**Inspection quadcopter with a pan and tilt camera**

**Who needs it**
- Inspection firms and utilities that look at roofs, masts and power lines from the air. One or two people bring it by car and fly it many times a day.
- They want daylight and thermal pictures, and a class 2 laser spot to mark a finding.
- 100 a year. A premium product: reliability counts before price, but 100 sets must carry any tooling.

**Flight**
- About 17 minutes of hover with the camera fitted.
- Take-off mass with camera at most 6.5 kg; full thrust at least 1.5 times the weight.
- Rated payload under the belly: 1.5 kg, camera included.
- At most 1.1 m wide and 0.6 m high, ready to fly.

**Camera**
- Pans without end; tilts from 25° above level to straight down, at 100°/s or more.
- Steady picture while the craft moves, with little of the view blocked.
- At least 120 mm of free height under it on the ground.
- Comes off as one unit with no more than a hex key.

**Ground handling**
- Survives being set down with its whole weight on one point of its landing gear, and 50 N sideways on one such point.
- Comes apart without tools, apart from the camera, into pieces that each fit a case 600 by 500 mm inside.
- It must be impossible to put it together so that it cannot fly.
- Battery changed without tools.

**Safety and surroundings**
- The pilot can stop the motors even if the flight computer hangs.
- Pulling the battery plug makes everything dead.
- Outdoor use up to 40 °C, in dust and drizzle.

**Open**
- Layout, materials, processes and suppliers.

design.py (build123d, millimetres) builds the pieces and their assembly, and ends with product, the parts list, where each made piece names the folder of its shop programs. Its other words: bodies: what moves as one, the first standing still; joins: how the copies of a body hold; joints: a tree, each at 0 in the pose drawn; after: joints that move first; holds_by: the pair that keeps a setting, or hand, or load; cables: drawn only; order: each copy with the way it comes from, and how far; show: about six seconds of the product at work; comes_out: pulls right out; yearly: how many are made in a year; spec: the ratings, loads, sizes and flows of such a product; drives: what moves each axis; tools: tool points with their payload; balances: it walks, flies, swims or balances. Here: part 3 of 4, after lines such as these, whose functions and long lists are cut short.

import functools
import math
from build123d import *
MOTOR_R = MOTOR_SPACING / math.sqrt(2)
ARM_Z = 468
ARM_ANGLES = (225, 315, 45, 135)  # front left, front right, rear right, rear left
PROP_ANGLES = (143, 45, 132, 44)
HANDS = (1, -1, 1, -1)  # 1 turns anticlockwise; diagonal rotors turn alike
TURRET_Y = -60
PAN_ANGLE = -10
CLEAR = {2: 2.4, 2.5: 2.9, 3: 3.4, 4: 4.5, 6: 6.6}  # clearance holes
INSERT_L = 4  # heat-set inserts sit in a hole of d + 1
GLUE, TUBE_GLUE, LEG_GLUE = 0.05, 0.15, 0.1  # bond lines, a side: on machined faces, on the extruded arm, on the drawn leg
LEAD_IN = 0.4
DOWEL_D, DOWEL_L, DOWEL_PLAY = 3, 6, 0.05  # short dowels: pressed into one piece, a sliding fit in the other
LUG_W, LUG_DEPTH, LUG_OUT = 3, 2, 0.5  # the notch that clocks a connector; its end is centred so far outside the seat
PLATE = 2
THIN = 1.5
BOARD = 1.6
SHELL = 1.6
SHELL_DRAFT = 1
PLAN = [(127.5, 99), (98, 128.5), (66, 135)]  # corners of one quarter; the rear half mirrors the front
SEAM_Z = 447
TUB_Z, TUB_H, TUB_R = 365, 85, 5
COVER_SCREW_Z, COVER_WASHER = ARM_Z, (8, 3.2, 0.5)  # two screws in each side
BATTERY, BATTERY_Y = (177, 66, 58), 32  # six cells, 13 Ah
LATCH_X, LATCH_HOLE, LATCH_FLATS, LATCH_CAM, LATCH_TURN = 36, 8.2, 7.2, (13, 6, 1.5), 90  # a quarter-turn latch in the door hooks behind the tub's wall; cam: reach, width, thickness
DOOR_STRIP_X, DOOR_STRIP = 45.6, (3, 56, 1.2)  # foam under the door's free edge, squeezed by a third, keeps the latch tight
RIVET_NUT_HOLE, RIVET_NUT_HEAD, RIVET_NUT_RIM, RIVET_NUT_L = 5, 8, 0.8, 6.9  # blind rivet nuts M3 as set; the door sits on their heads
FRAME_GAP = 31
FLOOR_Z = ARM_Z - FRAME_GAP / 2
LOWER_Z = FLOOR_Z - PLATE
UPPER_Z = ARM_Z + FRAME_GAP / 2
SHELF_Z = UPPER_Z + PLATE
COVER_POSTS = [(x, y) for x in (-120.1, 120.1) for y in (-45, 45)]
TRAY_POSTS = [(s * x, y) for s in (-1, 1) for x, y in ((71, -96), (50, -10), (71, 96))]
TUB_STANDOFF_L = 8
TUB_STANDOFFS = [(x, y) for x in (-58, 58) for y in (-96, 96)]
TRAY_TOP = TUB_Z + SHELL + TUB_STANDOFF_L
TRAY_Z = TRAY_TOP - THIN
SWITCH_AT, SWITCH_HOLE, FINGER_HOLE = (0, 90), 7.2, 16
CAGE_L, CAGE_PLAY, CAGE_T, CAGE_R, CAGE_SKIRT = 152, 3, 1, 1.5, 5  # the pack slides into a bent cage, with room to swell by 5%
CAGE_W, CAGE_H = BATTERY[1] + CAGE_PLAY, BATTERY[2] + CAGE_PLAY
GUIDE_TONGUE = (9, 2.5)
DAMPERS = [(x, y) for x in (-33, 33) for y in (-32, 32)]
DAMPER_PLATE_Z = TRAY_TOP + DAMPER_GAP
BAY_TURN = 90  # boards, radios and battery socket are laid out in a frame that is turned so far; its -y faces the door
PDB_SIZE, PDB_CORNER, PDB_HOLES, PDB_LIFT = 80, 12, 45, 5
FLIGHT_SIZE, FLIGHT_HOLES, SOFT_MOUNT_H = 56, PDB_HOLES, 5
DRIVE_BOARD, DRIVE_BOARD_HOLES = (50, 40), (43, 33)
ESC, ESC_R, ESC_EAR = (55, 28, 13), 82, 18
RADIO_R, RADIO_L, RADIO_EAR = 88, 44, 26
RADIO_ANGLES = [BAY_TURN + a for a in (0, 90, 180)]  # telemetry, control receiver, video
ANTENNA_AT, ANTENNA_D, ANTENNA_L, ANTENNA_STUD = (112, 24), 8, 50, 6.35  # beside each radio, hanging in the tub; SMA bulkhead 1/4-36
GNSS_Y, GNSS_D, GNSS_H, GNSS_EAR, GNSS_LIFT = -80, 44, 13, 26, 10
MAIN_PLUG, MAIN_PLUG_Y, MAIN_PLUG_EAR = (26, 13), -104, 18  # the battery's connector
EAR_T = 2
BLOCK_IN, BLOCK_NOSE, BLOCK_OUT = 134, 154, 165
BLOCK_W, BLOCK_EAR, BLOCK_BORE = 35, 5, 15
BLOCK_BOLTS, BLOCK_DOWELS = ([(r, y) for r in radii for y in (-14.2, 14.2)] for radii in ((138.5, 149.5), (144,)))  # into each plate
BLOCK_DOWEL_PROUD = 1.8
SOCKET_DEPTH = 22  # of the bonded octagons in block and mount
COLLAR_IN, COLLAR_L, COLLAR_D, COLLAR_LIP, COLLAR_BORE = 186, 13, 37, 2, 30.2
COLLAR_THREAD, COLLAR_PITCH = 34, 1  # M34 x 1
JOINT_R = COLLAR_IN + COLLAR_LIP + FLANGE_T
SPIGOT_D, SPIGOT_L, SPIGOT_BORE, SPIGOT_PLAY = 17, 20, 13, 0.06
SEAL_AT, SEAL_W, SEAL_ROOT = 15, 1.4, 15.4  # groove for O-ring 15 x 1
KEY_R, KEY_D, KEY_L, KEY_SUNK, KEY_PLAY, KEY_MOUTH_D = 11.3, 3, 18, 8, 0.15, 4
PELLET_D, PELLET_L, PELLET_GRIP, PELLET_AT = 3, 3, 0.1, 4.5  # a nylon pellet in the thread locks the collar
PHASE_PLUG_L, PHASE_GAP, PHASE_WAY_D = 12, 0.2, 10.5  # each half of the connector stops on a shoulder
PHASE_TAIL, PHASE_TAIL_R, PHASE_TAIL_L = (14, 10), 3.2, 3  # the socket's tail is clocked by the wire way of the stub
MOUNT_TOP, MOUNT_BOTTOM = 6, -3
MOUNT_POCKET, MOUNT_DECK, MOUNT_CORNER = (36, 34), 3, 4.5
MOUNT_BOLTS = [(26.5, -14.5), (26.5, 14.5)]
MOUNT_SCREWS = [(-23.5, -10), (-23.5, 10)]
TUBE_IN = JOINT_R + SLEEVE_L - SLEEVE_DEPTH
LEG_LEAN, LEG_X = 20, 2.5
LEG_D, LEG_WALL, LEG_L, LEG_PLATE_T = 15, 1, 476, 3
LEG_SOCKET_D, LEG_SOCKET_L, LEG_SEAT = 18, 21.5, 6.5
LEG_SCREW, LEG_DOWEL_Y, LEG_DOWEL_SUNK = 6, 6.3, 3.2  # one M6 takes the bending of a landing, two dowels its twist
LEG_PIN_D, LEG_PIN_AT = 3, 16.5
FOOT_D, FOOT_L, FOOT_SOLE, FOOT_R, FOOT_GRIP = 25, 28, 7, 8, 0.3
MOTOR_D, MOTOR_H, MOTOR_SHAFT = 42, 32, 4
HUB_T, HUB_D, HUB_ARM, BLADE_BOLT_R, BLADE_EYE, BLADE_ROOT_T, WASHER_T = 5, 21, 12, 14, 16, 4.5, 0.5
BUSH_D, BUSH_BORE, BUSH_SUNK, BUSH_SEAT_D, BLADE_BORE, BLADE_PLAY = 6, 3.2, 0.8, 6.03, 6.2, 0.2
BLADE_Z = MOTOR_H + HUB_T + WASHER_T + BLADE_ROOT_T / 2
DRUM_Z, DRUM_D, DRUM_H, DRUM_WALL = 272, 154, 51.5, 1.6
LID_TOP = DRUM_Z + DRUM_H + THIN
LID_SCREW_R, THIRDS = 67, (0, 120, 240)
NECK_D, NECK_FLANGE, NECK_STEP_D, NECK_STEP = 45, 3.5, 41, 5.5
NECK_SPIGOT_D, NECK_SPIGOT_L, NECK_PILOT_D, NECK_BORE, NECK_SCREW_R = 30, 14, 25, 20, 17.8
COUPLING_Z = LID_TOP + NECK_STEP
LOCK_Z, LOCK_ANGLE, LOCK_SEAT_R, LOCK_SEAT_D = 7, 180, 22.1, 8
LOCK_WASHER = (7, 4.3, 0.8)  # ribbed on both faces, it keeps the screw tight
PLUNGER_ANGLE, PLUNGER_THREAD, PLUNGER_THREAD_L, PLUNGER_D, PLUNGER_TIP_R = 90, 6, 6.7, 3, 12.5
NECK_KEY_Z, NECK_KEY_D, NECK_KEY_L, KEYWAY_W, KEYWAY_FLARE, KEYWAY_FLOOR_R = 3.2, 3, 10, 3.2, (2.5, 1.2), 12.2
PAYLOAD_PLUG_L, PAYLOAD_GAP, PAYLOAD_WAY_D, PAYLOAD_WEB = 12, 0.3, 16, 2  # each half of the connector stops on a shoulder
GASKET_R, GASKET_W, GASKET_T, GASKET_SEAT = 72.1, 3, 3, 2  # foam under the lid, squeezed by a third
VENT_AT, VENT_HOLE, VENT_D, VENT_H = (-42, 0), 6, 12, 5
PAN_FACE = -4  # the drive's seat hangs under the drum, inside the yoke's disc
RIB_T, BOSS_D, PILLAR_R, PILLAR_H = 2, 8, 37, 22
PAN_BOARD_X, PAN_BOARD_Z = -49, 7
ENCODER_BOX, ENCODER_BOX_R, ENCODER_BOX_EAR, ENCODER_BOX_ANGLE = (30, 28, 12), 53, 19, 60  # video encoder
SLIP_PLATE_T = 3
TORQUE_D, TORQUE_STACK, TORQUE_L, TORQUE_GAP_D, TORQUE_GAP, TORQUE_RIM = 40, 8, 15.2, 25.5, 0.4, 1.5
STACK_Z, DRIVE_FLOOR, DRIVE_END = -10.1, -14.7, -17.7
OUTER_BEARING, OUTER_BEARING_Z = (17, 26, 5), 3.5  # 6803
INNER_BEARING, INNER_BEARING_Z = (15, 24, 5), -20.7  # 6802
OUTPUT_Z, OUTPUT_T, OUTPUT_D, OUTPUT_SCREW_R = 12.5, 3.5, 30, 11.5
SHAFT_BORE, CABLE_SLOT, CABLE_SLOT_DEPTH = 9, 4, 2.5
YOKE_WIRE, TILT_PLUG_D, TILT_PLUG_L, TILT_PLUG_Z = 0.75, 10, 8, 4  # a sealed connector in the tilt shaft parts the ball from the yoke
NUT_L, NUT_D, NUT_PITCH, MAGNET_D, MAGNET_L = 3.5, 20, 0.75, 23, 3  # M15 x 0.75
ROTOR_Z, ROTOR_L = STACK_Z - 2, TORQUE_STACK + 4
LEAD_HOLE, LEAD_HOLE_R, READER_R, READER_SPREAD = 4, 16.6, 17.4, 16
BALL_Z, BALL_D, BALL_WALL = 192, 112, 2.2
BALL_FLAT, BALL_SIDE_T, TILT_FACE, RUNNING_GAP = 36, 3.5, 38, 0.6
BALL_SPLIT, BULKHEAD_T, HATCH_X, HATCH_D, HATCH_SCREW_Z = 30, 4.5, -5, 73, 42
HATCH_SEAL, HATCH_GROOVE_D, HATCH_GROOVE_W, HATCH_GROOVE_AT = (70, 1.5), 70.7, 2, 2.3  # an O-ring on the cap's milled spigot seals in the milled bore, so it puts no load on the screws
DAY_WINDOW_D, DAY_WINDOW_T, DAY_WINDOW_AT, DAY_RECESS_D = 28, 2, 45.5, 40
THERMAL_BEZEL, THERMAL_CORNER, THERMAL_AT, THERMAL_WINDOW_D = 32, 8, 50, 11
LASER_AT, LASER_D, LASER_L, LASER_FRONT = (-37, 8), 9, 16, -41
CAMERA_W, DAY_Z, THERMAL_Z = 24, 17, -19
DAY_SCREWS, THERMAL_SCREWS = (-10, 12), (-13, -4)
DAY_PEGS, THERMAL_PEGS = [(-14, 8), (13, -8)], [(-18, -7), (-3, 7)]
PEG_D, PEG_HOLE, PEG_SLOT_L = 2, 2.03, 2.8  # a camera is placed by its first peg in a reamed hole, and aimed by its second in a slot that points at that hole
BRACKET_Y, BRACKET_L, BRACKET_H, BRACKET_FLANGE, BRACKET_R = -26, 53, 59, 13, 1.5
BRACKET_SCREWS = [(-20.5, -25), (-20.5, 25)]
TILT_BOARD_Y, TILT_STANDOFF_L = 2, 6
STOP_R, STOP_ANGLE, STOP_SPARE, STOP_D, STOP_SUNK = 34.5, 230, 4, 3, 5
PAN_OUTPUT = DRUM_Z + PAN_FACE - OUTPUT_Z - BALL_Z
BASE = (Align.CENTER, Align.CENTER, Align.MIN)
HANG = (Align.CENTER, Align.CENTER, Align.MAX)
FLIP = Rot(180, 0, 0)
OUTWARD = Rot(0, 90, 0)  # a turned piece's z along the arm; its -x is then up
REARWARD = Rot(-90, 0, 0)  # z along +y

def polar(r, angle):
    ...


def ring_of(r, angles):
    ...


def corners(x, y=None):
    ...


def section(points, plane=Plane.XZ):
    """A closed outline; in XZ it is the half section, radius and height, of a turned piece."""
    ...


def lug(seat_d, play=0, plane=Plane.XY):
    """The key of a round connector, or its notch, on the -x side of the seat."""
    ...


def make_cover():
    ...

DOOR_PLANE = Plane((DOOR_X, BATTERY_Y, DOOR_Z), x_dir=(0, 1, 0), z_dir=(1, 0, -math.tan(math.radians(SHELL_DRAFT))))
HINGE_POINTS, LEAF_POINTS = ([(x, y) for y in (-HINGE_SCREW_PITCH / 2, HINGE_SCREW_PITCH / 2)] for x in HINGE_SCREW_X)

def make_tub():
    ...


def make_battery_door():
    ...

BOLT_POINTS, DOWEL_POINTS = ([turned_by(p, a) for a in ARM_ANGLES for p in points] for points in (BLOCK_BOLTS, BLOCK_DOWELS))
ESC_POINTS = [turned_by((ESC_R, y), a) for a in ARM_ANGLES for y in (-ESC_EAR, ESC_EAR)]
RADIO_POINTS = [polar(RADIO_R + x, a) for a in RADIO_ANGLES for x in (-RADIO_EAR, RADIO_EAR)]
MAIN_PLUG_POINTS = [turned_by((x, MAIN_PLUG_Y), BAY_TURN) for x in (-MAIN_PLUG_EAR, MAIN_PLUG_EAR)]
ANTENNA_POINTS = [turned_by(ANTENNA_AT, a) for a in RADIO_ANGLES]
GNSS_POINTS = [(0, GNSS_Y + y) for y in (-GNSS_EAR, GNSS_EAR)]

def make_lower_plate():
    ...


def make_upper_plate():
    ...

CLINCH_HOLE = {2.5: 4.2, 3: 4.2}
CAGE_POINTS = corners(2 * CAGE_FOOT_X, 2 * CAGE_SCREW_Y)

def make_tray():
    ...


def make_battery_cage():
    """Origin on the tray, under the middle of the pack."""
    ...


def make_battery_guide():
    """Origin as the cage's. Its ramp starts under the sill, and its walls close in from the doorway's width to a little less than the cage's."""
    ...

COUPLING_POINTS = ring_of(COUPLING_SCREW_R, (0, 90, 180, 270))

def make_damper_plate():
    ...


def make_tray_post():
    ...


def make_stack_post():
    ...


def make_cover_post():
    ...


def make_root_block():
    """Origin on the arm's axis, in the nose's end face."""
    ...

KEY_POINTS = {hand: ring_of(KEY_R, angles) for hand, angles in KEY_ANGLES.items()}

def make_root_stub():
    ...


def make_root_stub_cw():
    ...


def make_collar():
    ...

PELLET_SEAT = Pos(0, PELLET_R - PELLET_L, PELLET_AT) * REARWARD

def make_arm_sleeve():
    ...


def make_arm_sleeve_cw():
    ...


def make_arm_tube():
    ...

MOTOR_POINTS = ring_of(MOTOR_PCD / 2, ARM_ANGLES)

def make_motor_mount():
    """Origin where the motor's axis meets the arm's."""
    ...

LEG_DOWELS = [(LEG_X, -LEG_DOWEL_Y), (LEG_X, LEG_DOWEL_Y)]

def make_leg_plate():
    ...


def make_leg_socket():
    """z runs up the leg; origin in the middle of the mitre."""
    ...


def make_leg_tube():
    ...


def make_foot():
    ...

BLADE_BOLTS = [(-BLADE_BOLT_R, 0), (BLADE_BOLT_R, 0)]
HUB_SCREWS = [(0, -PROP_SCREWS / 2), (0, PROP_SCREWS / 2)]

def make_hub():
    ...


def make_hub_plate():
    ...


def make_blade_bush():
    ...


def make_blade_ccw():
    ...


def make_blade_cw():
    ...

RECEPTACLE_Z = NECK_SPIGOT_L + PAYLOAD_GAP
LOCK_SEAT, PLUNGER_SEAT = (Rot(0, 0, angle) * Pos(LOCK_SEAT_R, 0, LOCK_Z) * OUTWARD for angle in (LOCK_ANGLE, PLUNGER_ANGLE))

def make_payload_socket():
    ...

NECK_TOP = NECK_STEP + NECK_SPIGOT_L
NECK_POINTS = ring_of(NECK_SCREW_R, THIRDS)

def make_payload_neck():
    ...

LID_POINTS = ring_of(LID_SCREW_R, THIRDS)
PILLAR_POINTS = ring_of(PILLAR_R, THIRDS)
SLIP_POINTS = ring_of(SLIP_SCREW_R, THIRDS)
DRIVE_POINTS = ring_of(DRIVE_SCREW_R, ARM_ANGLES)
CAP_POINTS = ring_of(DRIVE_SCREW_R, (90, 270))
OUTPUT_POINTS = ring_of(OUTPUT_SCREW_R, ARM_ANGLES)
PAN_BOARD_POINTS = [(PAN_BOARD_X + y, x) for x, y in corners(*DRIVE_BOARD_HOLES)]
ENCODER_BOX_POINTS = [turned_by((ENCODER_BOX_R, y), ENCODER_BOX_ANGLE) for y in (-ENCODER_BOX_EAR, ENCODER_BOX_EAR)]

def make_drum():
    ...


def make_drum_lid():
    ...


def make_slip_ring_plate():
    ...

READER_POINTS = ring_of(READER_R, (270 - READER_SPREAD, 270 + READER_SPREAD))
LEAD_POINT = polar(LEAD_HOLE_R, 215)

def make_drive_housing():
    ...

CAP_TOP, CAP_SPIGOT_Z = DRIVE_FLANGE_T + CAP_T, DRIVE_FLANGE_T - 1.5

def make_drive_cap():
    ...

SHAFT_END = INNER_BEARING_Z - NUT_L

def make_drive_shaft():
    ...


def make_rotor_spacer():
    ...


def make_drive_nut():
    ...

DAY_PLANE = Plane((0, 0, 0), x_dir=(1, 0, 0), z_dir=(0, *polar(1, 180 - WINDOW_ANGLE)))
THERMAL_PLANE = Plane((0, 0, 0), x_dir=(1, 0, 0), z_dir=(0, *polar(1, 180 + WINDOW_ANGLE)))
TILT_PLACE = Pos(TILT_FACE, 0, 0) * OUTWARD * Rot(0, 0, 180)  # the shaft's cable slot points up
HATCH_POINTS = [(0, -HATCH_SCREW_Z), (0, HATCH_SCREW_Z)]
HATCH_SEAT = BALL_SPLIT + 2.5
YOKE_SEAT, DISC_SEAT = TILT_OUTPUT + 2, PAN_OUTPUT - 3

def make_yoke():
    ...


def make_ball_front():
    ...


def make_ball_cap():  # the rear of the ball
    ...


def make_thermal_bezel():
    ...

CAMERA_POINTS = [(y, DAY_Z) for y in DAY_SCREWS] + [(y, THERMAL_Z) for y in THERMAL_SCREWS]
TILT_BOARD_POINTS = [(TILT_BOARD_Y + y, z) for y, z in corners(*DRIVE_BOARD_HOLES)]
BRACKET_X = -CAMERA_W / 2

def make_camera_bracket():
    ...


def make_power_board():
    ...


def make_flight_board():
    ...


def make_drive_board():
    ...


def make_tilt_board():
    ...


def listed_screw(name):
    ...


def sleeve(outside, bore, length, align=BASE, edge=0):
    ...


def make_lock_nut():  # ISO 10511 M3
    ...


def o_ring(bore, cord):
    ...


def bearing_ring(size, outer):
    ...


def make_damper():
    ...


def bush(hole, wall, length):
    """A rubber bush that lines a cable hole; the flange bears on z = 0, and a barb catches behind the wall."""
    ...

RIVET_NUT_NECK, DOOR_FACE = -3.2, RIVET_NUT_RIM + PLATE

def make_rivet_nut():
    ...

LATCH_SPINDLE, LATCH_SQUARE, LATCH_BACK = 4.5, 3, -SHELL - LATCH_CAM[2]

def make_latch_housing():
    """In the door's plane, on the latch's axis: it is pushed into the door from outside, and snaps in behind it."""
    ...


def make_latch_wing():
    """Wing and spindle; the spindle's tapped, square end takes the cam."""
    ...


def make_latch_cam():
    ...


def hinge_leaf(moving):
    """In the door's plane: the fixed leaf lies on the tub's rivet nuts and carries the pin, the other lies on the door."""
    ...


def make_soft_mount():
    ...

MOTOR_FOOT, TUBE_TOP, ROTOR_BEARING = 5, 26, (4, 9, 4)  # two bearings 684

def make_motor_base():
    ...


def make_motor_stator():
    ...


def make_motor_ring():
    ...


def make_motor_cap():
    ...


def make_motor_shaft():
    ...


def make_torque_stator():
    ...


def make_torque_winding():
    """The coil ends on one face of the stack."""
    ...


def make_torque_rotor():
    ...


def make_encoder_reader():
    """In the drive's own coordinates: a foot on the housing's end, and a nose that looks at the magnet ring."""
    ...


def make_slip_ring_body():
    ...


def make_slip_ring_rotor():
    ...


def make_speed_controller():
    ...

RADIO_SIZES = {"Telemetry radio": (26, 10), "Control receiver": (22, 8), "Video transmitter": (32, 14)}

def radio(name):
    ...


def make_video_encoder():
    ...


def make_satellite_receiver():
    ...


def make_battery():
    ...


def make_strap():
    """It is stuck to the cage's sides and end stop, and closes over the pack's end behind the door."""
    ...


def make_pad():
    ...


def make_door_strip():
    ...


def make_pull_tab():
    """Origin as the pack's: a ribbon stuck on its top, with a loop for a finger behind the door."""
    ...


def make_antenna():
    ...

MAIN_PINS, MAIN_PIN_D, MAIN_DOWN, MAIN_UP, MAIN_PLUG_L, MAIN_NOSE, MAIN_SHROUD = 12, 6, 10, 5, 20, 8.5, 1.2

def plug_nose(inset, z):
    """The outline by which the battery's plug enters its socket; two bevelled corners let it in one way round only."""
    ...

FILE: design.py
def make_battery_socket():
    """The aircraft's half, dead when it is unplugged: two pins inside a shroud."""
    with BuildPart() as socket:
        with BuildSketch(Plane.XY.offset(-MAIN_DOWN)):
            RectangleRounded(*MAIN_PLUG, 2)
        extrude(amount=MAIN_DOWN + MAIN_UP)
        with BuildSketch():
            SlotCenterToCenter(2 * MAIN_PLUG_EAR, MAIN_PLUG[1] + 3)
            with GridLocations(2 * MAIN_PLUG_EAR, 0, 2, 1):
                Circle(CLEAR[3] / 2, mode=Mode.SUBTRACT)
        extrude(amount=EAR_T)
        extrude(plug_nose(MAIN_SHROUD, -MAIN_DOWN), amount=MAIN_NOSE + 0.2, mode=Mode.SUBTRACT)
        with Locations((0, 0, MAIN_NOSE + 0.2 - MAIN_DOWN)):
            with GridLocations(MAIN_PINS, 0, 2, 1):
                Cylinder(MAIN_PIN_D / 2, MAIN_NOSE - 0.5, align=HANG)
    return socket.part


def make_battery_plug():
    """The pack's half, always live: its contacts lie deep in two holes."""
    with BuildPart() as plug:
        with BuildSketch():
            RectangleRounded(*MAIN_PLUG, 2)
        extrude(amount=-MAIN_PLUG_L)
        extrude(plug_nose(MAIN_SHROUD + 0.1, 0), amount=MAIN_NOSE)
        with GridLocations(MAIN_PINS, 0, 2, 1):
            Cylinder(MAIN_PIN_D / 2, MAIN_NOSE, align=BASE, mode=Mode.SUBTRACT)
    return plug.part


def connector(d, length, pins, pin_d, male, pin_l=5):
    """A round insulator behind its mating face at z = 0, with pointed pins that stand out toward +z, or their funnelled sockets, which float by 0.3."""
    r = pin_d / 2
    with BuildPart() as body:
        Cylinder(d / 2, length, align=HANG)
        chamfer(body.edges().filter_by(GeomType.CIRCLE), LEAD_IN)
        with Locations(*pins):
            if male:
                Cylinder(r, pin_l, align=BASE)
            else:
                Cylinder(r + 0.02, pin_l + 1, align=HANG, mode=Mode.SUBTRACT)
                Cone(r, r + 0.3, 0.5, align=HANG, mode=Mode.SUBTRACT)
        if male:
            chamfer(body.edges().group_by(Axis.Z)[-1], 0.4 * r)
    return body.part


def lugged_connector(seat_d, length, pins, pin_d, male):
    """With a lug beside its mating face, for the notch in its seat."""
    with BuildPart() as body:
        add(connector(seat_d - 2 * GLUE, length, pins, pin_d, male))
        extrude(lug(seat_d, GLUE), amount=GLUE - LUG_DEPTH)
    return body.part


def make_phase_socket():
    with BuildPart() as body:
        add(connector(SPIGOT_D - 2 * GLUE, PHASE_PLUG_L, PHASE_PINS, PHASE_PIN_D, False))
        with BuildSketch(Plane.XY.offset(-PHASE_PLUG_L)):
            RectangleRounded(*(size - 2 * GLUE for size in PHASE_TAIL), PHASE_TAIL_R - GLUE)
        extrude(amount=-PHASE_TAIL_L)
    return body.part


def make_tilt_socket():
    """Its leads leave sideways, by a spout that lies in the shaft's cable slot."""
    length = OUTPUT_Z - TILT_PLUG_Z - 0.2
    with BuildPart() as body:
        add(connector(TILT_PLUG_D - 0.2, length, TILT_PINS, TILT_PIN_D, False, 3))
        with Locations((0, 0, -length)):
            Box(TILT_SPOUT, CABLE_SLOT - 0.2, CABLE_SLOT_DEPTH - 0.3, align=(Align.MIN, Align.CENTER, Align.MIN))
    return body.part


def make_plunger_body():
    """Origin on its seat; z points outward."""
    with BuildPart() as body:
        with BuildSketch():
            RegularPolygon(6.5 / 2, 6, major_radius=False)
        extrude(amount=8)
        Cylinder(PLUNGER_THREAD / 2, PLUNGER_THREAD_L, align=HANG)
        Cylinder(PLUNGER_D / 2 + 0.02, 20, mode=Mode.SUBTRACT)
    return body.part


def make_plunger_pin():
    tip, r = PLUNGER_TIP_R - LOCK_SEAT_R, PLUNGER_D / 2
    with BuildPart() as pin:
        revolve(section([(0, tip), (r - 0.8, tip), (r, tip + 0.8), (r, 8), (4, 8), (4, 12), (6, 14), (6, 16), (5, 17), (0, 17)]), Axis.Z)
    return pin.part


def make_lid_vent():
    r = VENT_HOLE / 2
    with BuildPart() as vent:
        revolve(section([(0, -THIN - 2), (r - 0.3, -THIN - 2), (r + 0.35, -THIN), (r, -THIN), (r, 0), (VENT_D / 2, 0), (VENT_D / 2, 1.5), (r, 2.5), (r, VENT_H - 0.6), (r - 0.6, VENT_H), (0, VENT_H)]), Axis.Z)
        with Locations((0, 0, 2)):
            Cylinder(r - 1, 2 * VENT_H, align=HANG, mode=Mode.SUBTRACT)
    return vent.part


PHASE_PINS, PHASE_PIN_D = ring_of(3.4, THIRDS), 3.5
TILT_PINS, TILT_PIN_D, TILT_SPOUT = ring_of(3.2, range(0, 360, 36)), 0.6, 7
PAYLOAD_PINS = [(0, 0)] + ring_of(6, range(45, 360, 45))


def make_arming_button():
    with BuildPart() as button:
        revolve(section([(0, -14), (4.75, -14), (4.75, -THIN), (3.5, -THIN), (3.5, 3), (2, 3), (2, 8), (0, 8)]), Axis.Z)
        with Locations((0, 0, -14)):
            with GridLocations(4, 0, 2, 1):
                Box(2, 0.6, 5, align=HANG)
    return button.part


def panel_nut(d, flats):
    with BuildPart() as nut:
        with BuildSketch():
            RegularPolygon(flats / 2, 6, major_radius=False)
            Circle(d / 2, mode=Mode.SUBTRACT)
        extrude(amount=2)
    return nut.part


DAY_BODY, DAY_LENS_D, DAY_FRONT = (-22, 22, 26), 22, -34  # front and rear y, height
THERMAL_BODY, THERMAL_LENS_D, THERMAL_FRONT = (-26, 0, 22), 10, -42.5


def camera(body, lens_d, front, screws, pegs):
    """Origin on the optical axis, level with the ball's centre in y; it looks toward -y."""
    with BuildPart() as case:
        with BuildSketch(Plane.XZ.offset(-body[1])):
            RectangleRounded(CAMERA_W, body[2], 2)
        extrude(amount=body[1] - body[0])
        r = lens_d / 2
        revolve(section([(0, body[0]), (r, body[0]), (r, front), (r - 1.5, front), (r - 2.5, front + 2.5), (r / 2, front + 1.4), (0, front + 1)], Plane.XY), Axis.Y)
        with Locations(*[Pos(BRACKET_X, y, 0) * OUTWARD for y in screws]):
            Cylinder(2 / 2, 4, align=BASE, mode=Mode.SUBTRACT)
        with Locations(*[Pos(BRACKET_X, y, z) * OUTWARD for y, z in pegs]):
            Cylinder(PEG_D / 2, THIN, align=HANG)
    return case.part


def make_laser():
    with BuildPart() as laser:
        Cylinder(LASER_D / 2, LASER_L, align=BASE)
        chamfer(laser.edges().sort_by(Axis.Z)[0], 1)
        Cylinder(1.5, 1.5, align=BASE, mode=Mode.SUBTRACT)
    return laser.part


# ================================================================ places
def spots(base, points, z=0.0, turn=Location()):
    return [base * Pos(x, y, z) * turn for x, y in points]


def on_each(bases, *places):
    return [base * place for base in bases for place in places]


HERE = Location()
ARMS = [Rot(0, 0, a) * Pos(0, 0, ARM_Z) for a in ARM_ANGLES]
JOINTS = on_each(ARMS, Pos(JOINT_R, 0, 0) * OUTWARD)
MOUNTS = on_each(ARMS, Pos(MOTOR_R, 0, 0))
MOTORS = on_each(MOUNTS, Pos(0, 0, MOUNT_TOP))
ROTORS = [Pos(motor.position) * Rot(0, 0, a) for motor, a in zip(MOTORS, PROP_ANGLES)]
LEG_PLATE_Z = MOUNT_BOTTOM - LEG_PLATE_T
LEGS = on_each(MOUNTS, Pos(LEG_X, 0, LEG_PLATE_Z) * Rot(0, -LEG_LEAN, 0))
FEET = on_each(LEGS, Pos(0, 0, -LEG_SEAT - LEG_L - FOOT_SOLE))
BLADES = [Rot(0, 0, a) * Pos(0, 0, BLADE_Z) for a in (0, 180)]
HUB_PLATE_Z = BLADE_Z + BLADE_ROOT_T / 2 + WASHER_T + BLADE_PLAY
BAY = Rot(0, 0, BAY_TURN)
PDB = BAY * Pos(0, 0, FLOOR_Z + PDB_LIFT)
FLIGHT = BAY * Pos(0, 0, SHELF_Z + SOFT_MOUNT_H)
PACK = Pos(0, BATTERY_Y, TRAY_TOP)
DOOR_PLACE = Pos(0, 0, TUB_Z) * DOOR_PLANE.location
TURRET = Pos(0, TURRET_Y, 0)
COUPLING = TURRET * Pos(0, 0, COUPLING_Z)
DRUM = TURRET * Pos(0, 0, DRUM_Z)
BALL = TURRET * Pos(0, 0, BALL_Z) * Rot(0, 0, PAN_ANGLE)  # the yoke's place too
DRIVES = [DRUM * Pos(0, 0, PAN_FACE) * FLIP, BALL * TILT_PLACE]  # pan, tilt
SHAFTS = [DRIVES[0] * Rot(0, 0, -PAN_ANGLE), DRIVES[1]]
PAN_BOARD = DRUM * Pos(PAN_BOARD_X, 0, PAN_BOARD_Z) * Rot(0, 0, 90)
TILT_BOARD = BALL * Plane((BRACKET_X - TILT_STANDOFF_L, TILT_BOARD_Y, 0), x_dir=(0, 1, 0), z_dir=(-1, 0, 0)).location
BRACKET_FACE = BALL * Pos(BRACKET_X, 0, 0) * Rot(0, -90, 0)  # z toward the board, x up
SLIP = DRUM * Pos(0, 0, PILLAR_H + SLIP_PLATE_T)
COVER_WALL_X = PLAN[0][0] - (COVER_SCREW_Z - SEAM_Z) * math.tan(math.radians(SHELL_DRAFT))
COVER_SEATS = [Pos(0, y, COVER_SCREW_Z) * Rot(0, math.copysign(90, x), 0) for x, y in COVER_POSTS]
UNIT_POINTS = ESC_POINTS + RADIO_POINTS + MAIN_PLUG_POINTS

PLACES = {
    "Lower plate": [Pos(0, 0, LOWER_Z)],
    "Upper plate": [Pos(0, 0, UPPER_Z)],

    "Root block": on_each(ARMS, Pos(BLOCK_OUT, 0, 0)),
    "Block bush": on_each(ARMS, Pos(BLOCK_IN, 0, 0) * OUTWARD * FLIP),
    "Block dowel": on_each(ARMS, *[place for z in (-FRAME_GAP / 2 - BLOCK_DOWEL_PROUD, FRAME_GAP / 2 + BLOCK_DOWEL_PROUD) for place in spots(HERE, BLOCK_DOWELS, z, HERE if z < 0 else FLIP)]),
    "Block bolt": spots(HERE, BOLT_POINTS, LOWER_Z, FLIP) + spots(HERE, BOLT_POINTS, SHELF_Z),
    "Cover post": spots(HERE, COVER_POSTS, FLOOR_Z),
    "Cover post screw": spots(HERE, COVER_POSTS, LOWER_Z, FLIP) + spots(HERE, COVER_POSTS, SHELF_Z),
    "Cover": [Pos(0, 0, SEAM_Z)],
    "Cover washer": on_each(COVER_SEATS, Pos(0, 0, COVER_WALL_X - SHELL - COVER_WASHER[2])),
    "Cover screw": on_each(COVER_SEATS, Pos(0, 0, COVER_WALL_X + 0.03)),
    "Tray post": spots(HERE, TRAY_POSTS, TRAY_TOP),
    "Tray post screw": spots(HERE, TRAY_POSTS, FLOOR_Z) + spots(HERE, TRAY_POSTS, TRAY_Z, FLIP),
    "Tray": [Pos(0, 0, TRAY_Z)],
    "Tub standoff": spots(HERE, TUB_STANDOFFS, TRAY_TOP, FLIP),
    "Tub": [Pos(0, 0, TUB_Z)],
    "Tub screw": spots(HERE, TUB_STANDOFFS, TUB_Z, FLIP),
    "Rivet nut": spots(DOOR_PLACE, HINGE_POINTS),
    "Battery door": [DOOR_PLACE * Pos(0, 0, RIVET_NUT_RIM)],
    "Door strip": [DOOR_PLACE * Pos(DOOR_STRIP_X, 0, RIVET_NUT_RIM)],
    "Latch housing": spots(DOOR_PLACE, [(LATCH_X, 0)]),
    "Latch wing": spots(DOOR_PLACE, [(LATCH_X, 0)]),
    "Latch cam": spots(DOOR_PLACE, [(LATCH_X, 0)]),
    "Latch screw": spots(DOOR_PLACE, [(LATCH_X, 0)], LATCH_BACK, FLIP),
    "Hinge fixed leaf": [DOOR_PLACE],
    "Hinge moving leaf": [DOOR_PLACE],
    "Hinge screw": spots(DOOR_PLACE, HINGE_POINTS, RIVET_NUT_RIM + THIN),
    "Leaf screw": spots(DOOR_PLACE, LEAF_POINTS, DOOR_FACE + THIN),
    "Leaf nut": spots(DOOR_PLACE, LEAF_POINTS, RIVET_NUT_RIM, FLIP),
    "Arming button": spots(HERE, [SWITCH_AT], TRAY_Z, FLIP),
    "Button nut": spots(HERE, [SWITCH_AT], TRAY_Z, FLIP),
    "Battery cage": [PACK],
    "Cage pad": [PACK * Pos(0, 0, CAGE_H)],
    "Cage screw": spots(PACK, CAGE_POINTS[:2], -THIN, FLIP),
    "Battery guide": [PACK],
    "Guide screw": spots(PACK, CAGE_POINTS[2:], -THIN - GUIDE_TONGUE[1], FLIP),
    "Cage nut": spots(PACK, CAGE_POINTS, CAGE_T),
    "Battery": [PACK],
    "Battery pull tab": [PACK],
    "Battery strap": [PACK],
    "Battery socket": [BAY * Pos(0, MAIN_PLUG_Y, FLOOR_Z)],
    "Battery plug": [BAY * Pos(0, MAIN_PLUG_Y, FLOOR_Z - MAIN_DOWN)],
    "Power board": [PDB],
    "Power board spacer": spots(HERE, corners(PDB_HOLES), FLOOR_Z),
    "Stack post": spots(PDB, corners(PDB_HOLES), BOARD),
    "Power board screw": spots(HERE, corners(PDB_HOLES), LOWER_Z, FLIP),
    "Speed controller": [Rot(0, 0, a) * Pos(ESC_R, 0, FLOOR_Z) for a in ARM_ANGLES],
    **{name: [Rot(0, 0, a) * Pos(RADIO_R, 0, FLOOR_Z)] for name, a in zip(RADIO_SIZES, RADIO_ANGLES)},
    "Antenna": spots(HERE, ANTENNA_POINTS, LOWER_Z),
    "Antenna nut": spots(HERE, ANTENNA_POINTS, FLOOR_Z),
    "Unit screw": spots(HERE, UNIT_POINTS, FLOOR_Z + EAR_T),
    "Unit nut": spots(HERE, UNIT_POINTS, LOWER_Z, FLIP),
    "Soft mount": spots(HERE, corners(FLIGHT_HOLES), SHELF_Z),
    "Flight board": [FLIGHT],
    "Flight board screw": spots(FLIGHT, corners(FLIGHT_HOLES), BOARD),
    "Satellite spacer": spots(HERE, GNSS_POINTS, SHELF_Z),
    "Satellite receiver": [Pos(0, GNSS_Y, SHELF_Z + GNSS_LIFT)],
    "Satellite screw": spots(HERE, GNSS_POINTS, UPPER_Z, FLIP) + spots(HERE, GNSS_POINTS, SHELF_Z + GNSS_LIFT + EAR_T),
    "Root stub": JOINTS[0::2],
    "Root stub CW": JOINTS[1::2],
    "Collar": on_each(ARMS, Pos(COLLAR_IN, 0, 0) * OUTWARD),
    "Arm dowel": [place for joint, hand in zip(JOINTS, HANDS) for place in spots(joint, KEY_POINTS[hand], -KEY_SUNK)],
    "Phase socket": on_each(JOINTS, Pos(0, 0, -SPIGOT_L - PHASE_GAP)),
    "Phase plug": on_each(JOINTS, Pos(0, 0, -SPIGOT_L) * FLIP),
    "Arm sleeve": JOINTS[0::2],
    "Arm sleeve CW": JOINTS[1::2],
    "Locking pellet": on_each(JOINTS, PELLET_SEAT),
    "Arm seal": on_each(JOINTS, Pos(0, 0, -SEAL_AT)),
    "Arm tube": on_each(ARMS, Pos(TUBE_IN, 0, 0) * OUTWARD),
    "Motor mount": MOUNTS,
    "Motor screw": on_each(MOUNTS, *spots(HERE, MOTOR_POINTS, MOUNT_TOP - MOUNT_DECK, FLIP)),
    "Leg plate": on_each(MOUNTS, Pos(0, 0, LEG_PLATE_Z)),
    "Leg plate bolt": on_each(MOUNTS, *spots(HERE, MOUNT_BOLTS, MOUNT_TOP)),
    "Leg plate nut": on_each(MOUNTS, *spots(HERE, MOUNT_BOLTS, LEG_PLATE_Z, FLIP)),
    "Leg plate screw": on_each(MOUNTS, *spots(HERE, MOUNT_SCREWS, LEG_PLATE_Z, FLIP)),
    "Leg socket": LEGS,
    "Leg dowel": on_each(MOUNTS, *spots(HERE, LEG_DOWELS, LEG_PLATE_Z - LEG_DOWEL_SUNK)),
    "Leg socket screw": on_each(MOUNTS, Pos(LEG_X, 0, MOUNT_BOTTOM)),
    "Leg tube": on_each(LEGS, Pos(0, 0, -LEG_SEAT)),
    "Leg pin": on_each(LEGS, Pos(0, -LEG_SOCKET_D / 2, -LEG_PIN_AT) * REARWARD),
    "Front foot": FEET[:2],
    "Rear foot": FEET[2:],
    "Motor base": MOTORS,
    "Motor stator": MOTORS,
    "Motor bearing": on_each(MOTORS, HERE, Pos(0, 0, TUBE_TOP - ROTOR_BEARING[2])),
    "Motor ring": ROTORS,
    "Motor cap": ROTORS,
    "Motor shaft": ROTORS,
    "Hub": on_each(ROTORS, Pos(0, 0, MOTOR_H)),
    "Hub screw": on_each(ROTORS, *spots(HERE, HUB_SCREWS, MOTOR_H + HUB_T)),
    "Blade bush": on_each(ROTORS, *spots(HERE, BLADE_BOLTS, MOTOR_H + HUB_T - BUSH_SUNK)),
    "Lower blade washer": on_each(ROTORS, *spots(HERE, BLADE_BOLTS, MOTOR_H + HUB_T)),
    "Blade CCW": on_each(ROTORS[0::2], *BLADES),
    "Blade CW": on_each(ROTORS[1::2], *BLADES),
    "Upper blade washer": on_each(ROTORS, *spots(HERE, BLADE_BOLTS, HUB_PLATE_Z - WASHER_T)),
    "Hub plate": on_each(ROTORS, Pos(0, 0, HUB_PLATE_Z)),
    "Blade bolt": on_each(ROTORS, *spots(HERE, BLADE_BOLTS, HUB_PLATE_Z + PLATE)),
    "Damper": spots(TURRET, DAMPERS, TRAY_TOP),
    "Damper plate": [TURRET * Pos(0, 0, DAMPER_PLATE_Z)],
    "Payload socket": [COUPLING],
    "Payload socket screw": spots(TURRET, COUPLING_POINTS, DAMPER_PLATE_Z + THIN),
    "Payload receptacle": [COUPLING * Pos(0, 0, RECEPTACLE_Z) * FLIP],
    "Payload plug": [TURRET * Pos(0, 0, LID_TOP + NECK_TOP)],
    "Payload key": [COUPLING * Pos(NECK_D / 2 - NECK_KEY_L, 0, NECK_KEY_Z) * OUTWARD],
    "Plunger body": [COUPLING * PLUNGER_SEAT],
    "Plunger pin": [COUPLING * PLUNGER_SEAT],
    "Lock washer": [COUPLING * LOCK_SEAT],
    "Lock screw": [COUPLING * LOCK_SEAT * Pos(0, 0, LOCK_WASHER[2])],
    "Payload neck": [TURRET * Pos(0, 0, LID_TOP)],
    "Neck screw": spots(DRUM, NECK_POINTS, DRUM_H, FLIP),
    "Drum lid": [DRUM * Pos(0, 0, DRUM_H)],
    "Lid vent": spots(DRUM, [VENT_AT], DRUM_H + THIN),
    "Lid gasket": [DRUM * Pos(0, 0, DRUM_H - GASKET_SEAT)],
    "Lid screw": spots(DRUM, LID_POINTS, DRUM_H + THIN),
    "Lid insert": spots(DRUM, LID_POINTS, DRUM_H),
    "Drum": [DRUM],
    "Drum insert": spots(DRUM, PILLAR_POINTS, PILLAR_H) + spots(DRUM, PAN_BOARD_POINTS + ENCODER_BOX_POINTS, PAN_BOARD_Z) + spots(DRIVES[0], DRIVE_POINTS),
    "Drum screw": spots(SLIP, PILLAR_POINTS) + spots(DRUM, PAN_BOARD_POINTS, PAN_BOARD_Z + BOARD) + spots(DRUM, ENCODER_BOX_POINTS, PAN_BOARD_Z + EAR_T),
    "Video encoder": [DRUM * Rot(0, 0, ENCODER_BOX_ANGLE) * Pos(ENCODER_BOX_R, 0, PAN_BOARD_Z)],
    "Slip ring plate": [DRUM * Pos(0, 0, PILLAR_H)],
    "Slip ring body": [SLIP],
    "Slip ring rotor": [SLIP * Rot(0, 0, PAN_ANGLE)],
    "Slip ring screw": spots(SLIP, SLIP_POINTS, THIN),
    "Drive board": [PAN_BOARD],
    "Tilt board": [TILT_BOARD],
    "Drive housing": DRIVES,
    "Lead bush": on_each(DRIVES, Pos(*LEAD_POINT, DRIVE_END) * FLIP),
    "Drive cap": DRIVES,
    "Drive cap screw": on_each(DRIVES, *spots(HERE, CAP_POINTS, CAP_TOP)),
    "Drive screw": on_each(DRIVES, *spots(HERE, DRIVE_POINTS, CAP_TOP)),
    "Torque stator": on_each(DRIVES, Pos(0, 0, STACK_Z)),
    "Torque winding": on_each(DRIVES, Pos(0, 0, STACK_Z) * FLIP, Pos(0, 0, STACK_Z + TORQUE_STACK)),
    "Output bearing outer": on_each(DRIVES, Pos(0, 0, OUTER_BEARING_Z)),
    "Tail bearing outer": on_each(DRIVES, Pos(0, 0, INNER_BEARING_Z)),
    "Encoder reader": DRIVES,
    "Reader screw": on_each(DRIVES, *spots(HERE, READER_POINTS, DRIVE_END - THIN, FLIP)),
    "Drive shaft": SHAFTS,
    "Output bearing inner": on_each(SHAFTS, Pos(0, 0, OUTER_BEARING_Z)),
    "Tail bearing inner": on_each(SHAFTS, Pos(0, 0, INNER_BEARING_Z)),
    "Rotor spacer": on_each(SHAFTS, Pos(0, 0, ROTOR_Z + ROTOR_L)),
    "Torque rotor": on_each(SHAFTS, Pos(0, 0, ROTOR_Z)),
    "Drive nut": on_each(SHAFTS, Pos(0, 0, SHAFT_END)),
    "Encoder ring": on_each(SHAFTS, Pos(0, 0, SHAFT_END)),
    "Tilt plug": [SHAFTS[1] * Pos(0, 0, TILT_PLUG_Z)],
    "Tilt socket": [SHAFTS[1] * Pos(0, 0, TILT_PLUG_Z) * FLIP],
    "Yoke": [BALL],
    "Disc screw": spots(SHAFTS[0], OUTPUT_POINTS, OUTPUT_Z + PAN_OUTPUT - DISC_SEAT),
    "Cheek screw": spots(SHAFTS[1], OUTPUT_POINTS, YOKE_SEAT - TILT_FACE),
    "Ball front": [BALL],
    "Ball cap": [BALL],
    "Ball seal": [BALL * Pos(HATCH_X, BALL_SPLIT - HATCH_GROOVE_AT, 0) * REARWARD],
    "Ball insert": [BALL * Pos(x, y, z) * REARWARD for points, y in ((BRACKET_SCREWS, BRACKET_Y), (HATCH_POINTS, BALL_SPLIT)) for x, z in points] + spots(DRIVES[1], DRIVE_POINTS),
    "Bracket screw": [BALL * Pos(x, BRACKET_Y + THIN, z) * REARWARD for x, z in BRACKET_SCREWS],
    "Ball cap screw": [BALL * Pos(x, HATCH_SEAT, z) * REARWARD for x, z in HATCH_POINTS],
    "Stop pin": [BALL * Pos(BALL_FLAT - STOP_SUNK, *polar(STOP_R, STOP_ANGLE)) * OUTWARD],
    "Day window": [BALL * DAY_PLANE.offset(DAY_WINDOW_AT).location],
    "Thermal bezel": [BALL * THERMAL_PLANE.offset(THERMAL_AT).location],
    "Thermal window cell": [BALL * THERMAL_PLANE.offset(THERMAL_AT).location],
    "Thermal window": [BALL * THERMAL_PLANE.offset(THERMAL_AT).location],
    "Laser pointer": [BALL * Pos(LASER_AT[0], LASER_FRONT, LASER_AT[1]) * REARWARD],
    "Camera bracket": [BALL],
    "Day camera": [BALL * Pos(0, 0, DAY_Z)],
    "Thermal camera": [BALL * Pos(0, 0, THERMAL_Z)],
    "Camera screw": spots(BRACKET_FACE, [(z, y) for y, z in CAMERA_POINTS], THIN),
    "Board standoff": spots(BRACKET_FACE, [(z, y) for y, z in TILT_BOARD_POINTS]),
    "Tilt board screw": spots(TILT_BOARD, corners(*DRIVE_BOARD_HOLES), BOARD),
}


def placed(name, piece):
    return [place * piece for place in PLACES[name]]


if __name__ == "__main__":
    foot = make_foot()
    assembly = Compound(children=[
        *placed("Lower plate", make_lower_plate()),  # Lower plate
        *placed("Upper plate", make_upper_plate()),  # Upper plate
        *placed("Root block", make_root_block()),  # Root block
        *placed("Block bush", bush(BLOCK_BORE, 1, BLOCK_OUT - SOCKET_DEPTH - BLOCK_IN)),  # Block bush
        *placed("Block bolt", listed_screw("Block bolt")),  # Block bolt
        *placed("Block dowel", sleeve(DOWEL_D, 0, DOWEL_L, BASE, 0.3)),  # Block dowel
        *placed("Cover post", make_cover_post()),  # Cover post
        *placed("Cover post screw", listed_screw("Cover post screw")),  # Cover post screw
        *placed("Cover", make_cover()),  # Cover
        *placed("Cover washer", sleeve(*COVER_WASHER)),  # Cover washer
        *placed("Cover screw", listed_screw("Cover screw")),  # Cover screw
        *placed("Tray post", make_tray_post()),  # Tray post
        *placed("Tray post screw", listed_screw("Tray post screw")),  # Tray post screw
        *placed("Tray", make_tray()),  # Tray
        *placed("Tub standoff", sleeve(CLINCH_HOLE[3], 3, TUB_STANDOFF_L)),  # Tub standoff
        *placed("Tub", make_tub()),  # Tub
        *placed("Tub screw", listed_screw("Tub screw")),  # Tub screw
        *placed("Rivet nut", make_rivet_nut()),  # Rivet nut
        *placed("Battery door", make_battery_door()),  # Battery door
        *placed("Door strip", make_door_strip()),  # Door strip
        *placed("Latch housing", make_latch_housing()),  # Latch housing
        *placed("Latch wing", make_latch_wing()),  # Latch wing
        *placed("Latch cam", make_latch_cam()),  # Latch cam
        *placed("Latch screw", listed_screw("Latch screw")),  # Latch screw
        *placed("Hinge fixed leaf", hinge_leaf(False)),  # Hinge fixed leaf
        *placed("Hinge moving leaf", hinge_leaf(True)),  # Hinge moving leaf
        *placed("Hinge screw", listed_screw("Hinge screw")),  # Hinge screw
        *placed("Leaf screw", listed_screw("Leaf screw")),  # Leaf screw
        *placed("Leaf nut", make_lock_nut()),  # Leaf nut
        *placed("Arming button", make_arming_button()),  # Arming button
        *placed("Button nut", panel_nut(7, 10)),  # Button nut
        *placed("Battery cage", make_battery_cage()),  # Battery cage
        *placed("Cage pad", make_pad()),  # Cage pad
        *placed("Cage screw", listed_screw("Cage screw")),  # Cage screw
        *placed("Battery guide", make_battery_guide()),  # Battery guide
        *placed("Guide screw", listed_screw("Guide screw")),  # Guide screw
        *placed("Cage nut", make_lock_nut()),  # Cage nut
        *placed("Battery", make_battery()),  # Battery
        *placed("Battery pull tab", make_pull_tab()),  # Battery pull tab
        *placed("Battery strap", make_strap()),  # Battery strap
        *placed("Battery socket", make_battery_socket()),  # Battery socket
        *placed("Battery plug", make_battery_plug()),  # Battery plug
        *placed("Power board", make_power_board()),  # Power board
        *placed("Power board spacer", sleeve(6, 3.2, PDB_LIFT)),  # Power board spacer
        *placed("Stack post", make_stack_post()),  # Stack post
        *placed("Power board screw", listed_screw("Power board screw")),  # Power board screw
        *placed("Speed controller", make_speed_controller()),  # Speed controller
        *placed("Telemetry radio", radio("Telemetry radio")),  # Telemetry radio
        *placed("Control receiver", radio("Control receiver")),  # Control receiver
        *placed("Video transmitter", radio("Video transmitter")),  # Video transmitter
        *placed("Antenna", make_antenna()),  # Antenna
        *placed("Antenna nut", panel_nut(ANTENNA_STUD, 8)),  # Antenna nut
        *placed("Unit screw", listed_screw("Unit screw")),  # Unit screw
        *placed("Unit nut", make_lock_nut()),  # Unit nut
        *placed("Soft mount", make_soft_mount()),  # Soft mount
        *placed("Flight board", make_flight_board()),  # Flight board
        *placed("Flight board screw", listed_screw("Flight board screw")),  # Flight board screw
        *placed("Satellite spacer", sleeve(6, 3, GNSS_LIFT)),  # Satellite spacer
        *placed("Satellite receiver", make_satellite_receiver()),  # Satellite receiver
        *placed("Satellite screw", listed_screw("Satellite screw")),  # Satellite screw
        *placed("Root stub", make_root_stub()),  # Root stub
        *placed("Root stub CW", make_root_stub_cw()),  # Root stub CW
        *placed("Collar", make_collar()),  # Collar
        *placed("Arm dowel", sleeve(KEY_D, 0, KEY_L, BASE, 0.25)),  # Arm dowel
        *placed("Phase socket", make_phase_socket()),  # Phase socket
        *placed("Phase plug", lugged_connector(SPIGOT_BORE, PHASE_PLUG_L, PHASE_PINS, PHASE_PIN_D, True)),  # Phase plug
        *placed("Arm sleeve", make_arm_sleeve()),  # Arm sleeve
        *placed("Arm sleeve CW", make_arm_sleeve_cw()),  # Arm sleeve CW
        *placed("Locking pellet", sleeve(PELLET_D, 0, PELLET_L, BASE, 0.3)),  # Locking pellet
        *placed("Arm seal", o_ring(15, 1)),  # Arm seal
        *placed("Arm tube", make_arm_tube()),  # Arm tube
        *placed("Motor mount", make_motor_mount()),  # Motor mount
        *placed("Motor screw", listed_screw("Motor screw")),  # Motor screw
        *placed("Leg plate", make_leg_plate()),  # Leg plate
        *placed("Leg plate bolt", listed_screw("Leg plate bolt")),  # Leg plate bolt
        *placed("Leg plate nut", make_lock_nut()),  # Leg plate nut
        *placed("Leg plate screw", listed_screw("Leg plate screw")),  # Leg plate screw
        *placed("Leg socket", make_leg_socket()),  # Leg socket
        *placed("Leg dowel", sleeve(DOWEL_D, 0, DOWEL_L, BASE, 0.3)),  # Leg dowel
        *placed("Leg socket screw", listed_screw("Leg socket screw")),  # Leg socket screw
        *placed("Leg tube", make_leg_tube()),  # Leg tube
        *placed("Leg pin", sleeve(LEG_PIN_D, 0, LEG_SOCKET_D, BASE, 0.3)),  # Leg pin
        *placed("Front foot", foot),  # Front foot
        *placed("Rear foot", foot),  # Rear foot
        *placed("Motor base", make_motor_base()),  # Motor base
        *placed("Motor stator", make_motor_stator()),  # Motor stator
        *placed("Motor bearing", sleeve(ROTOR_BEARING[1], ROTOR_BEARING[0] + 0.04, ROTOR_BEARING[2], BASE, 0.15)),  # Motor bearing
        *placed("Motor ring", make_motor_ring()),  # Motor ring
        *placed("Motor cap", make_motor_cap()),  # Motor cap
        *placed("Motor shaft", make_motor_shaft()),  # Motor shaft
        *placed("Hub", make_hub()),  # Hub
        *placed("Hub screw", listed_screw("Hub screw")),  # Hub screw
        *placed("Blade bush", make_blade_bush()),  # Blade bush
        *placed("Lower blade washer", sleeve(HUB_ARM, BLADE_BORE, WASHER_T)),  # Lower blade washer
        *placed("Blade CCW", make_blade_ccw()),  # Blade CCW
        *placed("Blade CW", make_blade_cw()),  # Blade CW
        *placed("Upper blade washer", sleeve(HUB_ARM, BLADE_BORE, WASHER_T)),  # Upper blade washer
        *placed("Hub plate", make_hub_plate()),  # Hub plate
        *placed("Blade bolt", listed_screw("Blade bolt")),  # Blade bolt
        *placed("Damper", make_damper()),  # Damper
        *placed("Damper plate", make_damper_plate()),  # Damper plate
        *placed("Payload socket", make_payload_socket()),  # Payload socket
        *placed("Payload socket screw", listed_screw("Payload socket screw")),  # Payload socket screw
        *placed("Payload receptacle", lugged_connector(NECK_BORE, PAYLOAD_PLUG_L, PAYLOAD_PINS, 1, False)),  # Payload receptacle
        *placed("Payload plug", lugged_connector(NECK_BORE, PAYLOAD_PLUG_L, PAYLOAD_PINS, 1, True)),  # Payload plug
        *placed("Payload key", sleeve(NECK_KEY_D, 0, NECK_KEY_L, BASE, 0.3)),  # Payload key
        *placed("Plunger body", make_plunger_body()),  # Plunger body
        *placed("Plunger pin", make_plunger_pin()),  # Plunger pin
        *placed("Lock washer", sleeve(*LOCK_WASHER)),  # Lock washer
        *placed("Lock screw", listed_screw("Lock screw")),  # Lock screw
        *placed("Payload neck", make_payload_neck()),  # Payload neck
        *placed("Neck screw", listed_screw("Neck screw")),  # Neck screw
        *placed("Drum lid", make_drum_lid()),  # Drum lid
        *placed("Lid vent", make_lid_vent()),  # Lid vent
        *placed("Lid gasket", sleeve(2 * (GASKET_R + GASKET_W), 2 * GASKET_R, GASKET_T)),  # Lid gasket
        *placed("Lid screw", listed_screw("Lid screw")),  # Lid screw
        *placed("Lid insert", sleeve(4, 3, INSERT_L, HANG)),  # Lid insert
        *placed("Drum", make_drum()),  # Drum
        *placed("Drum insert", sleeve(3.5, 2.5, INSERT_L, HANG)),  # Drum insert
        *placed("Drum screw", listed_screw("Drum screw")),  # Drum screw
        *placed("Video encoder", make_video_encoder()),  # Video encoder
        *placed("Slip ring plate", make_slip_ring_plate()),  # Slip ring plate
        *placed("Slip ring body", make_slip_ring_body()),  # Slip ring body
        *placed("Slip ring rotor", make_slip_ring_rotor()),  # Slip ring rotor
        *placed("Slip ring screw", listed_screw("Slip ring screw")),  # Slip ring screw
        *placed("Drive board", make_drive_board()),  # Drive board
        *placed("Tilt board", make_tilt_board()),  # Tilt board
        *placed("Drive housing", make_drive_housing()),  # Drive housing
        *placed("Lead bush", bush(LEAD_HOLE, 0.5, DRIVE_FLOOR - DRIVE_END)),  # Lead bush
        *placed("Drive cap", make_drive_cap()),  # Drive cap
        *placed("Drive cap screw", listed_screw("Drive cap screw")),  # Drive cap screw
        *placed("Drive screw", listed_screw("Drive screw")),  # Drive screw
        *placed("Torque stator", make_torque_stator()),  # Torque stator
        *placed("Torque winding", make_torque_winding()),  # Torque winding
        *placed("Output bearing outer", bearing_ring(OUTER_BEARING, True)),  # Output bearing outer
        *placed("Tail bearing outer", bearing_ring(INNER_BEARING, True)),  # Tail bearing outer
        *placed("Encoder reader", make_encoder_reader()),  # Encoder reader
        *placed("Reader screw", listed_screw("Reader screw")),  # Reader screw
        *placed("Drive shaft", make_drive_shaft()),  # Drive shaft
        *placed("Output bearing inner", bearing_ring(OUTER_BEARING, False)),  # Output bearing inner
        *placed("Tail bearing inner", bearing_ring(INNER_BEARING, False)),  # Tail bearing inner
        *placed("Rotor spacer", make_rotor_spacer()),  # Rotor spacer
        *placed("Torque rotor", make_torque_rotor()),  # Torque rotor
        *placed("Drive nut", make_drive_nut()),  # Drive nut
        *placed("Encoder ring", sleeve(MAGNET_D, NUT_D, MAGNET_L)),  # Encoder ring
        *placed("Tilt plug", connector(TILT_PLUG_D - 2 * GLUE, TILT_PLUG_L, TILT_PINS, TILT_PIN_D, True, 3)),  # Tilt plug
        *placed("Tilt socket", make_tilt_socket()),  # Tilt socket
        *placed("Yoke", make_yoke()),  # Yoke
        *placed("Disc screw", listed_screw("Disc screw")),  # Disc screw
        *placed("Cheek screw", listed_screw("Cheek screw")),  # Cheek screw
        *placed("Ball front", make_ball_front()),  # Ball front
        *placed("Ball cap", make_ball_cap()),  # Ball cap
        *placed("Ball seal", o_ring(*HATCH_SEAL)),  # Ball seal
        *placed("Ball insert", sleeve(3.5, 2.5, INSERT_L, HANG)),  # Ball insert
        *placed("Bracket screw", listed_screw("Bracket screw")),  # Bracket screw
        *placed("Ball cap screw", listed_screw("Ball cap screw")),  # Ball cap screw
        *placed("Stop pin", sleeve(STOP_D, 0, 8, BASE, 0.3)),  # Stop pin

        *placed("Day window", sleeve(DAY_WINDOW_D, 0, DAY_WINDOW_T, BASE, 0.2)),  # Day window
        *placed("Thermal bezel", make_thermal_bezel()),  # Thermal bezel
        *placed("Thermal window cell", sleeve(THERMAL_WINDOW_D, THERMAL_WINDOW_D - 3.5 + 2 * GLUE, PLATE + 0.6)),  # Thermal window cell
        *placed("Thermal window", sleeve(THERMAL_WINDOW_D - 3.5, 0, PLATE)),  # Thermal window
        *placed("Laser pointer", make_laser()),  # Laser pointer
        *placed("Camera bracket", make_camera_bracket()),  # Camera bracket
        *placed("Day camera", camera(DAY_BODY, DAY_LENS_D, DAY_FRONT, DAY_SCREWS, DAY_PEGS)),  # Day camera
        *placed("Thermal camera", camera(THERMAL_BODY, THERMAL_LENS_D, THERMAL_FRONT, THERMAL_SCREWS, THERMAL_PEGS)),  # Thermal camera
        *placed("Camera screw", listed_screw("Camera screw")),  # Camera screw
        *placed("Board standoff", sleeve(CLINCH_HOLE[2.5], 2.5, TILT_STANDOFF_L)),  # Board standoff
        *placed("Tilt board screw", listed_screw("Tilt board screw")),  # Tilt board screw
    ])


# ================================================================ product
def copies(name, part=0, parts=1):
    """The names of a piece's copies, or of one of several equal shares of them (an arm's, a drive's)."""
    count = len(PLACES[name]) // parts
    return [f"{name}-{part * count + k + 1}" for k in range(count)]


def point(place, *xyz):
    return [round(v, 3) for v in (place * Pos(*xyz)).position]


def way(place, *xyz):
    return [round(v, 4) + 0.0 for v in (place * Pos(*xyz)).position - place.position]


UP, DOWN = (0, 0, 1), (0, 0, -1)


def put(name, travel, local=UP, part=0, parts=1, only=slice(None), **more):
    """Steps that bring copies in along one of their own axes; those that come the same way share a step."""
    ways = {}
    for copy in copies(name, part, parts)[only]:
        ways.setdefault(tuple(way(PLACES[name][int(copy.rpartition("-")[2]) - 1], *local)), []).append(copy)
    return [{"put": names, "from": list(start), "travel": travel, **more} for start, names in ways.items()]


def together(names, start, travel):
    return [{"put": names, "from": list(start), "travel": travel}]


def group(name, steps, start, travel):
    return [{"group": name, "steps": steps}, {"put": [f"@{name}"], "from": list(start), "travel": travel}]


MOTOR_FIXED, MOTOR_TURNING = ("Motor base", "Motor stator", "Motor bearing"), ("Motor ring", "Motor cap", "Motor shaft")
PROP_PIECES = ("Hub", "Hub screw", "Blade bush", "Lower blade washer", "Upper blade washer", "Hub plate", "Blade bolt")
ARM_PIECES = ("Locking pellet", "Phase plug", "Arm seal", "Arm tube", "Motor mount", "Motor screw", "Leg plate", "Leg plate bolt", "Leg plate nut", "Leg plate screw", "Leg socket", "Leg dowel", "Leg socket screw", "Leg tube", "Leg pin")
ROTOR_NAMES, ARM_NAMES, COLLAR_NAMES = ([f"{corner} {what}" for corner in ("front left", "front right", "rear right", "rear left")] for what in ("rotor", "arm", "collar"))
ARM_PULL = SPIGOT_L + 0.5
COLLAR_OFF = -360 * ARM_PULL / COLLAR_PITCH  # off its thread after nine turns, then back along the stub
STUBS, SLEEVES = ([f"{name}{' CW' * (hand < 0)}-{k // 2 + 1}" for k, hand in enumerate(HANDS)] for name in ("Root stub", "Arm sleeve"))


def blades_of(k):
    return copies(("Blade CCW", "Blade CW")[k % 2], k // 2, 2)


def root_steps(k):
    """Each root goes onto its dowels, and is screwed to the lower plate at once."""
    mine = dict(part=k, parts=4)
    block = put("Root block", 10, **mine) + put("Block dowel", 10, DOWN, **mine)
    steps = together([STUBS[k]], UP, 10) + put("Arm dowel", 15, **mine) + put("Phase socket", 45, **mine) + put("Collar", 60, DOWN, **mine) + group(f"block {k + 1}", block, way(ARMS[k], -1, 0, 0), 30)
    steps += put("Block bush", 15, **mine)
    return group(f"root {k + 1}", steps, UP, 40) + put("Block bolt", 12, UP, k, 8)


def propeller_steps(k):
    """Built on the bench from two blades of one weight, within 0.02 g, and balanced on its bore before it goes onto the motor."""
    mine = dict(part=k, parts=4)
    steps = put("Hub", 10, **mine) + put("Blade bush", 10, **mine) + put("Lower blade washer", 10, **mine) + together(blades_of(k), UP, 10)
    steps += put("Upper blade washer", 10, **mine) + put("Hub plate", 10, **mine) + put("Blade bolt", 15, **mine)
    return group(f"propeller {k + 1}", steps, UP, 20) + put("Hub screw", 20, **mine)


def arm_steps(k):
    mine = dict(part=k, parts=4)
    leg = put("Leg socket", 10, **mine) + put("Leg dowel", 10, **mine) + put("Leg tube", 25, DOWN, **mine) + put("Leg pin", 25, **mine) + put(("Front foot", "Rear foot")[k // 2], 30, DOWN, k % 2, 2)
    leg += put("Leg plate", 10, **mine) + put("Leg socket screw", 15, **mine)
    arm = together([SLEEVES[k]], UP, 10) + put("Locking pellet", 6, **mine) + put("Phase plug", 20, **mine) + put("Arm seal", 15, DOWN, **mine) + put("Arm tube", 35, **mine) + put("Motor mount", 30, (1, 0, 0), **mine)
    arm += together([c for name in MOTOR_FIXED + MOTOR_TURNING for c in copies(name, k, 4)], UP, 20) + put("Motor screw", 20, **mine)
    arm += group(f"leg {k + 1}", leg, DOWN, 20) + put("Leg plate screw", 15, **mine) + put("Leg plate bolt", 25, **mine) + put("Leg plate nut", 10, **mine)
    return group(f"arm {k + 1}", arm, way(ARMS[k], 1, 0, 0), 40)


def drive_steps(k):
    mine, out, back = dict(part=k, parts=2), way(DRIVES[k], *UP), way(DRIVES[k], *DOWN)
    spindle = put("Drive cap", 10, **mine) + together(copies("Output bearing outer", k, 2) + copies("Output bearing inner", k, 2), out, 12) + put("Drive shaft", 45, **mine)
    spindle += put("Rotor spacer", 35, DOWN, **mine) + put("Torque rotor", 30, DOWN, **mine)
    steps = put("Drive housing", 10, **mine) + put("Lead bush", 10, **mine) + together(copies("Torque stator", k, 2) + copies("Torque winding", k, 2), out, 25) + group(f"spindle {k + 1}", spindle, out, 35)
    steps += put("Drive cap screw", 10, **mine) + together(copies("Tail bearing outer", k, 2) + copies("Tail bearing inner", k, 2), back, 15)
    steps += put("Drive nut", 10, DOWN, **mine) + put("Encoder ring", 10, DOWN, **mine) + put("Encoder reader", 12, DOWN, **mine) + put("Reader screw", 12, **mine)
    steps += put("Tilt plug", 25) * k
    return group(("pan drive", "tilt drive")[k], steps, out, 35) + put("Drive screw", 15, **mine)
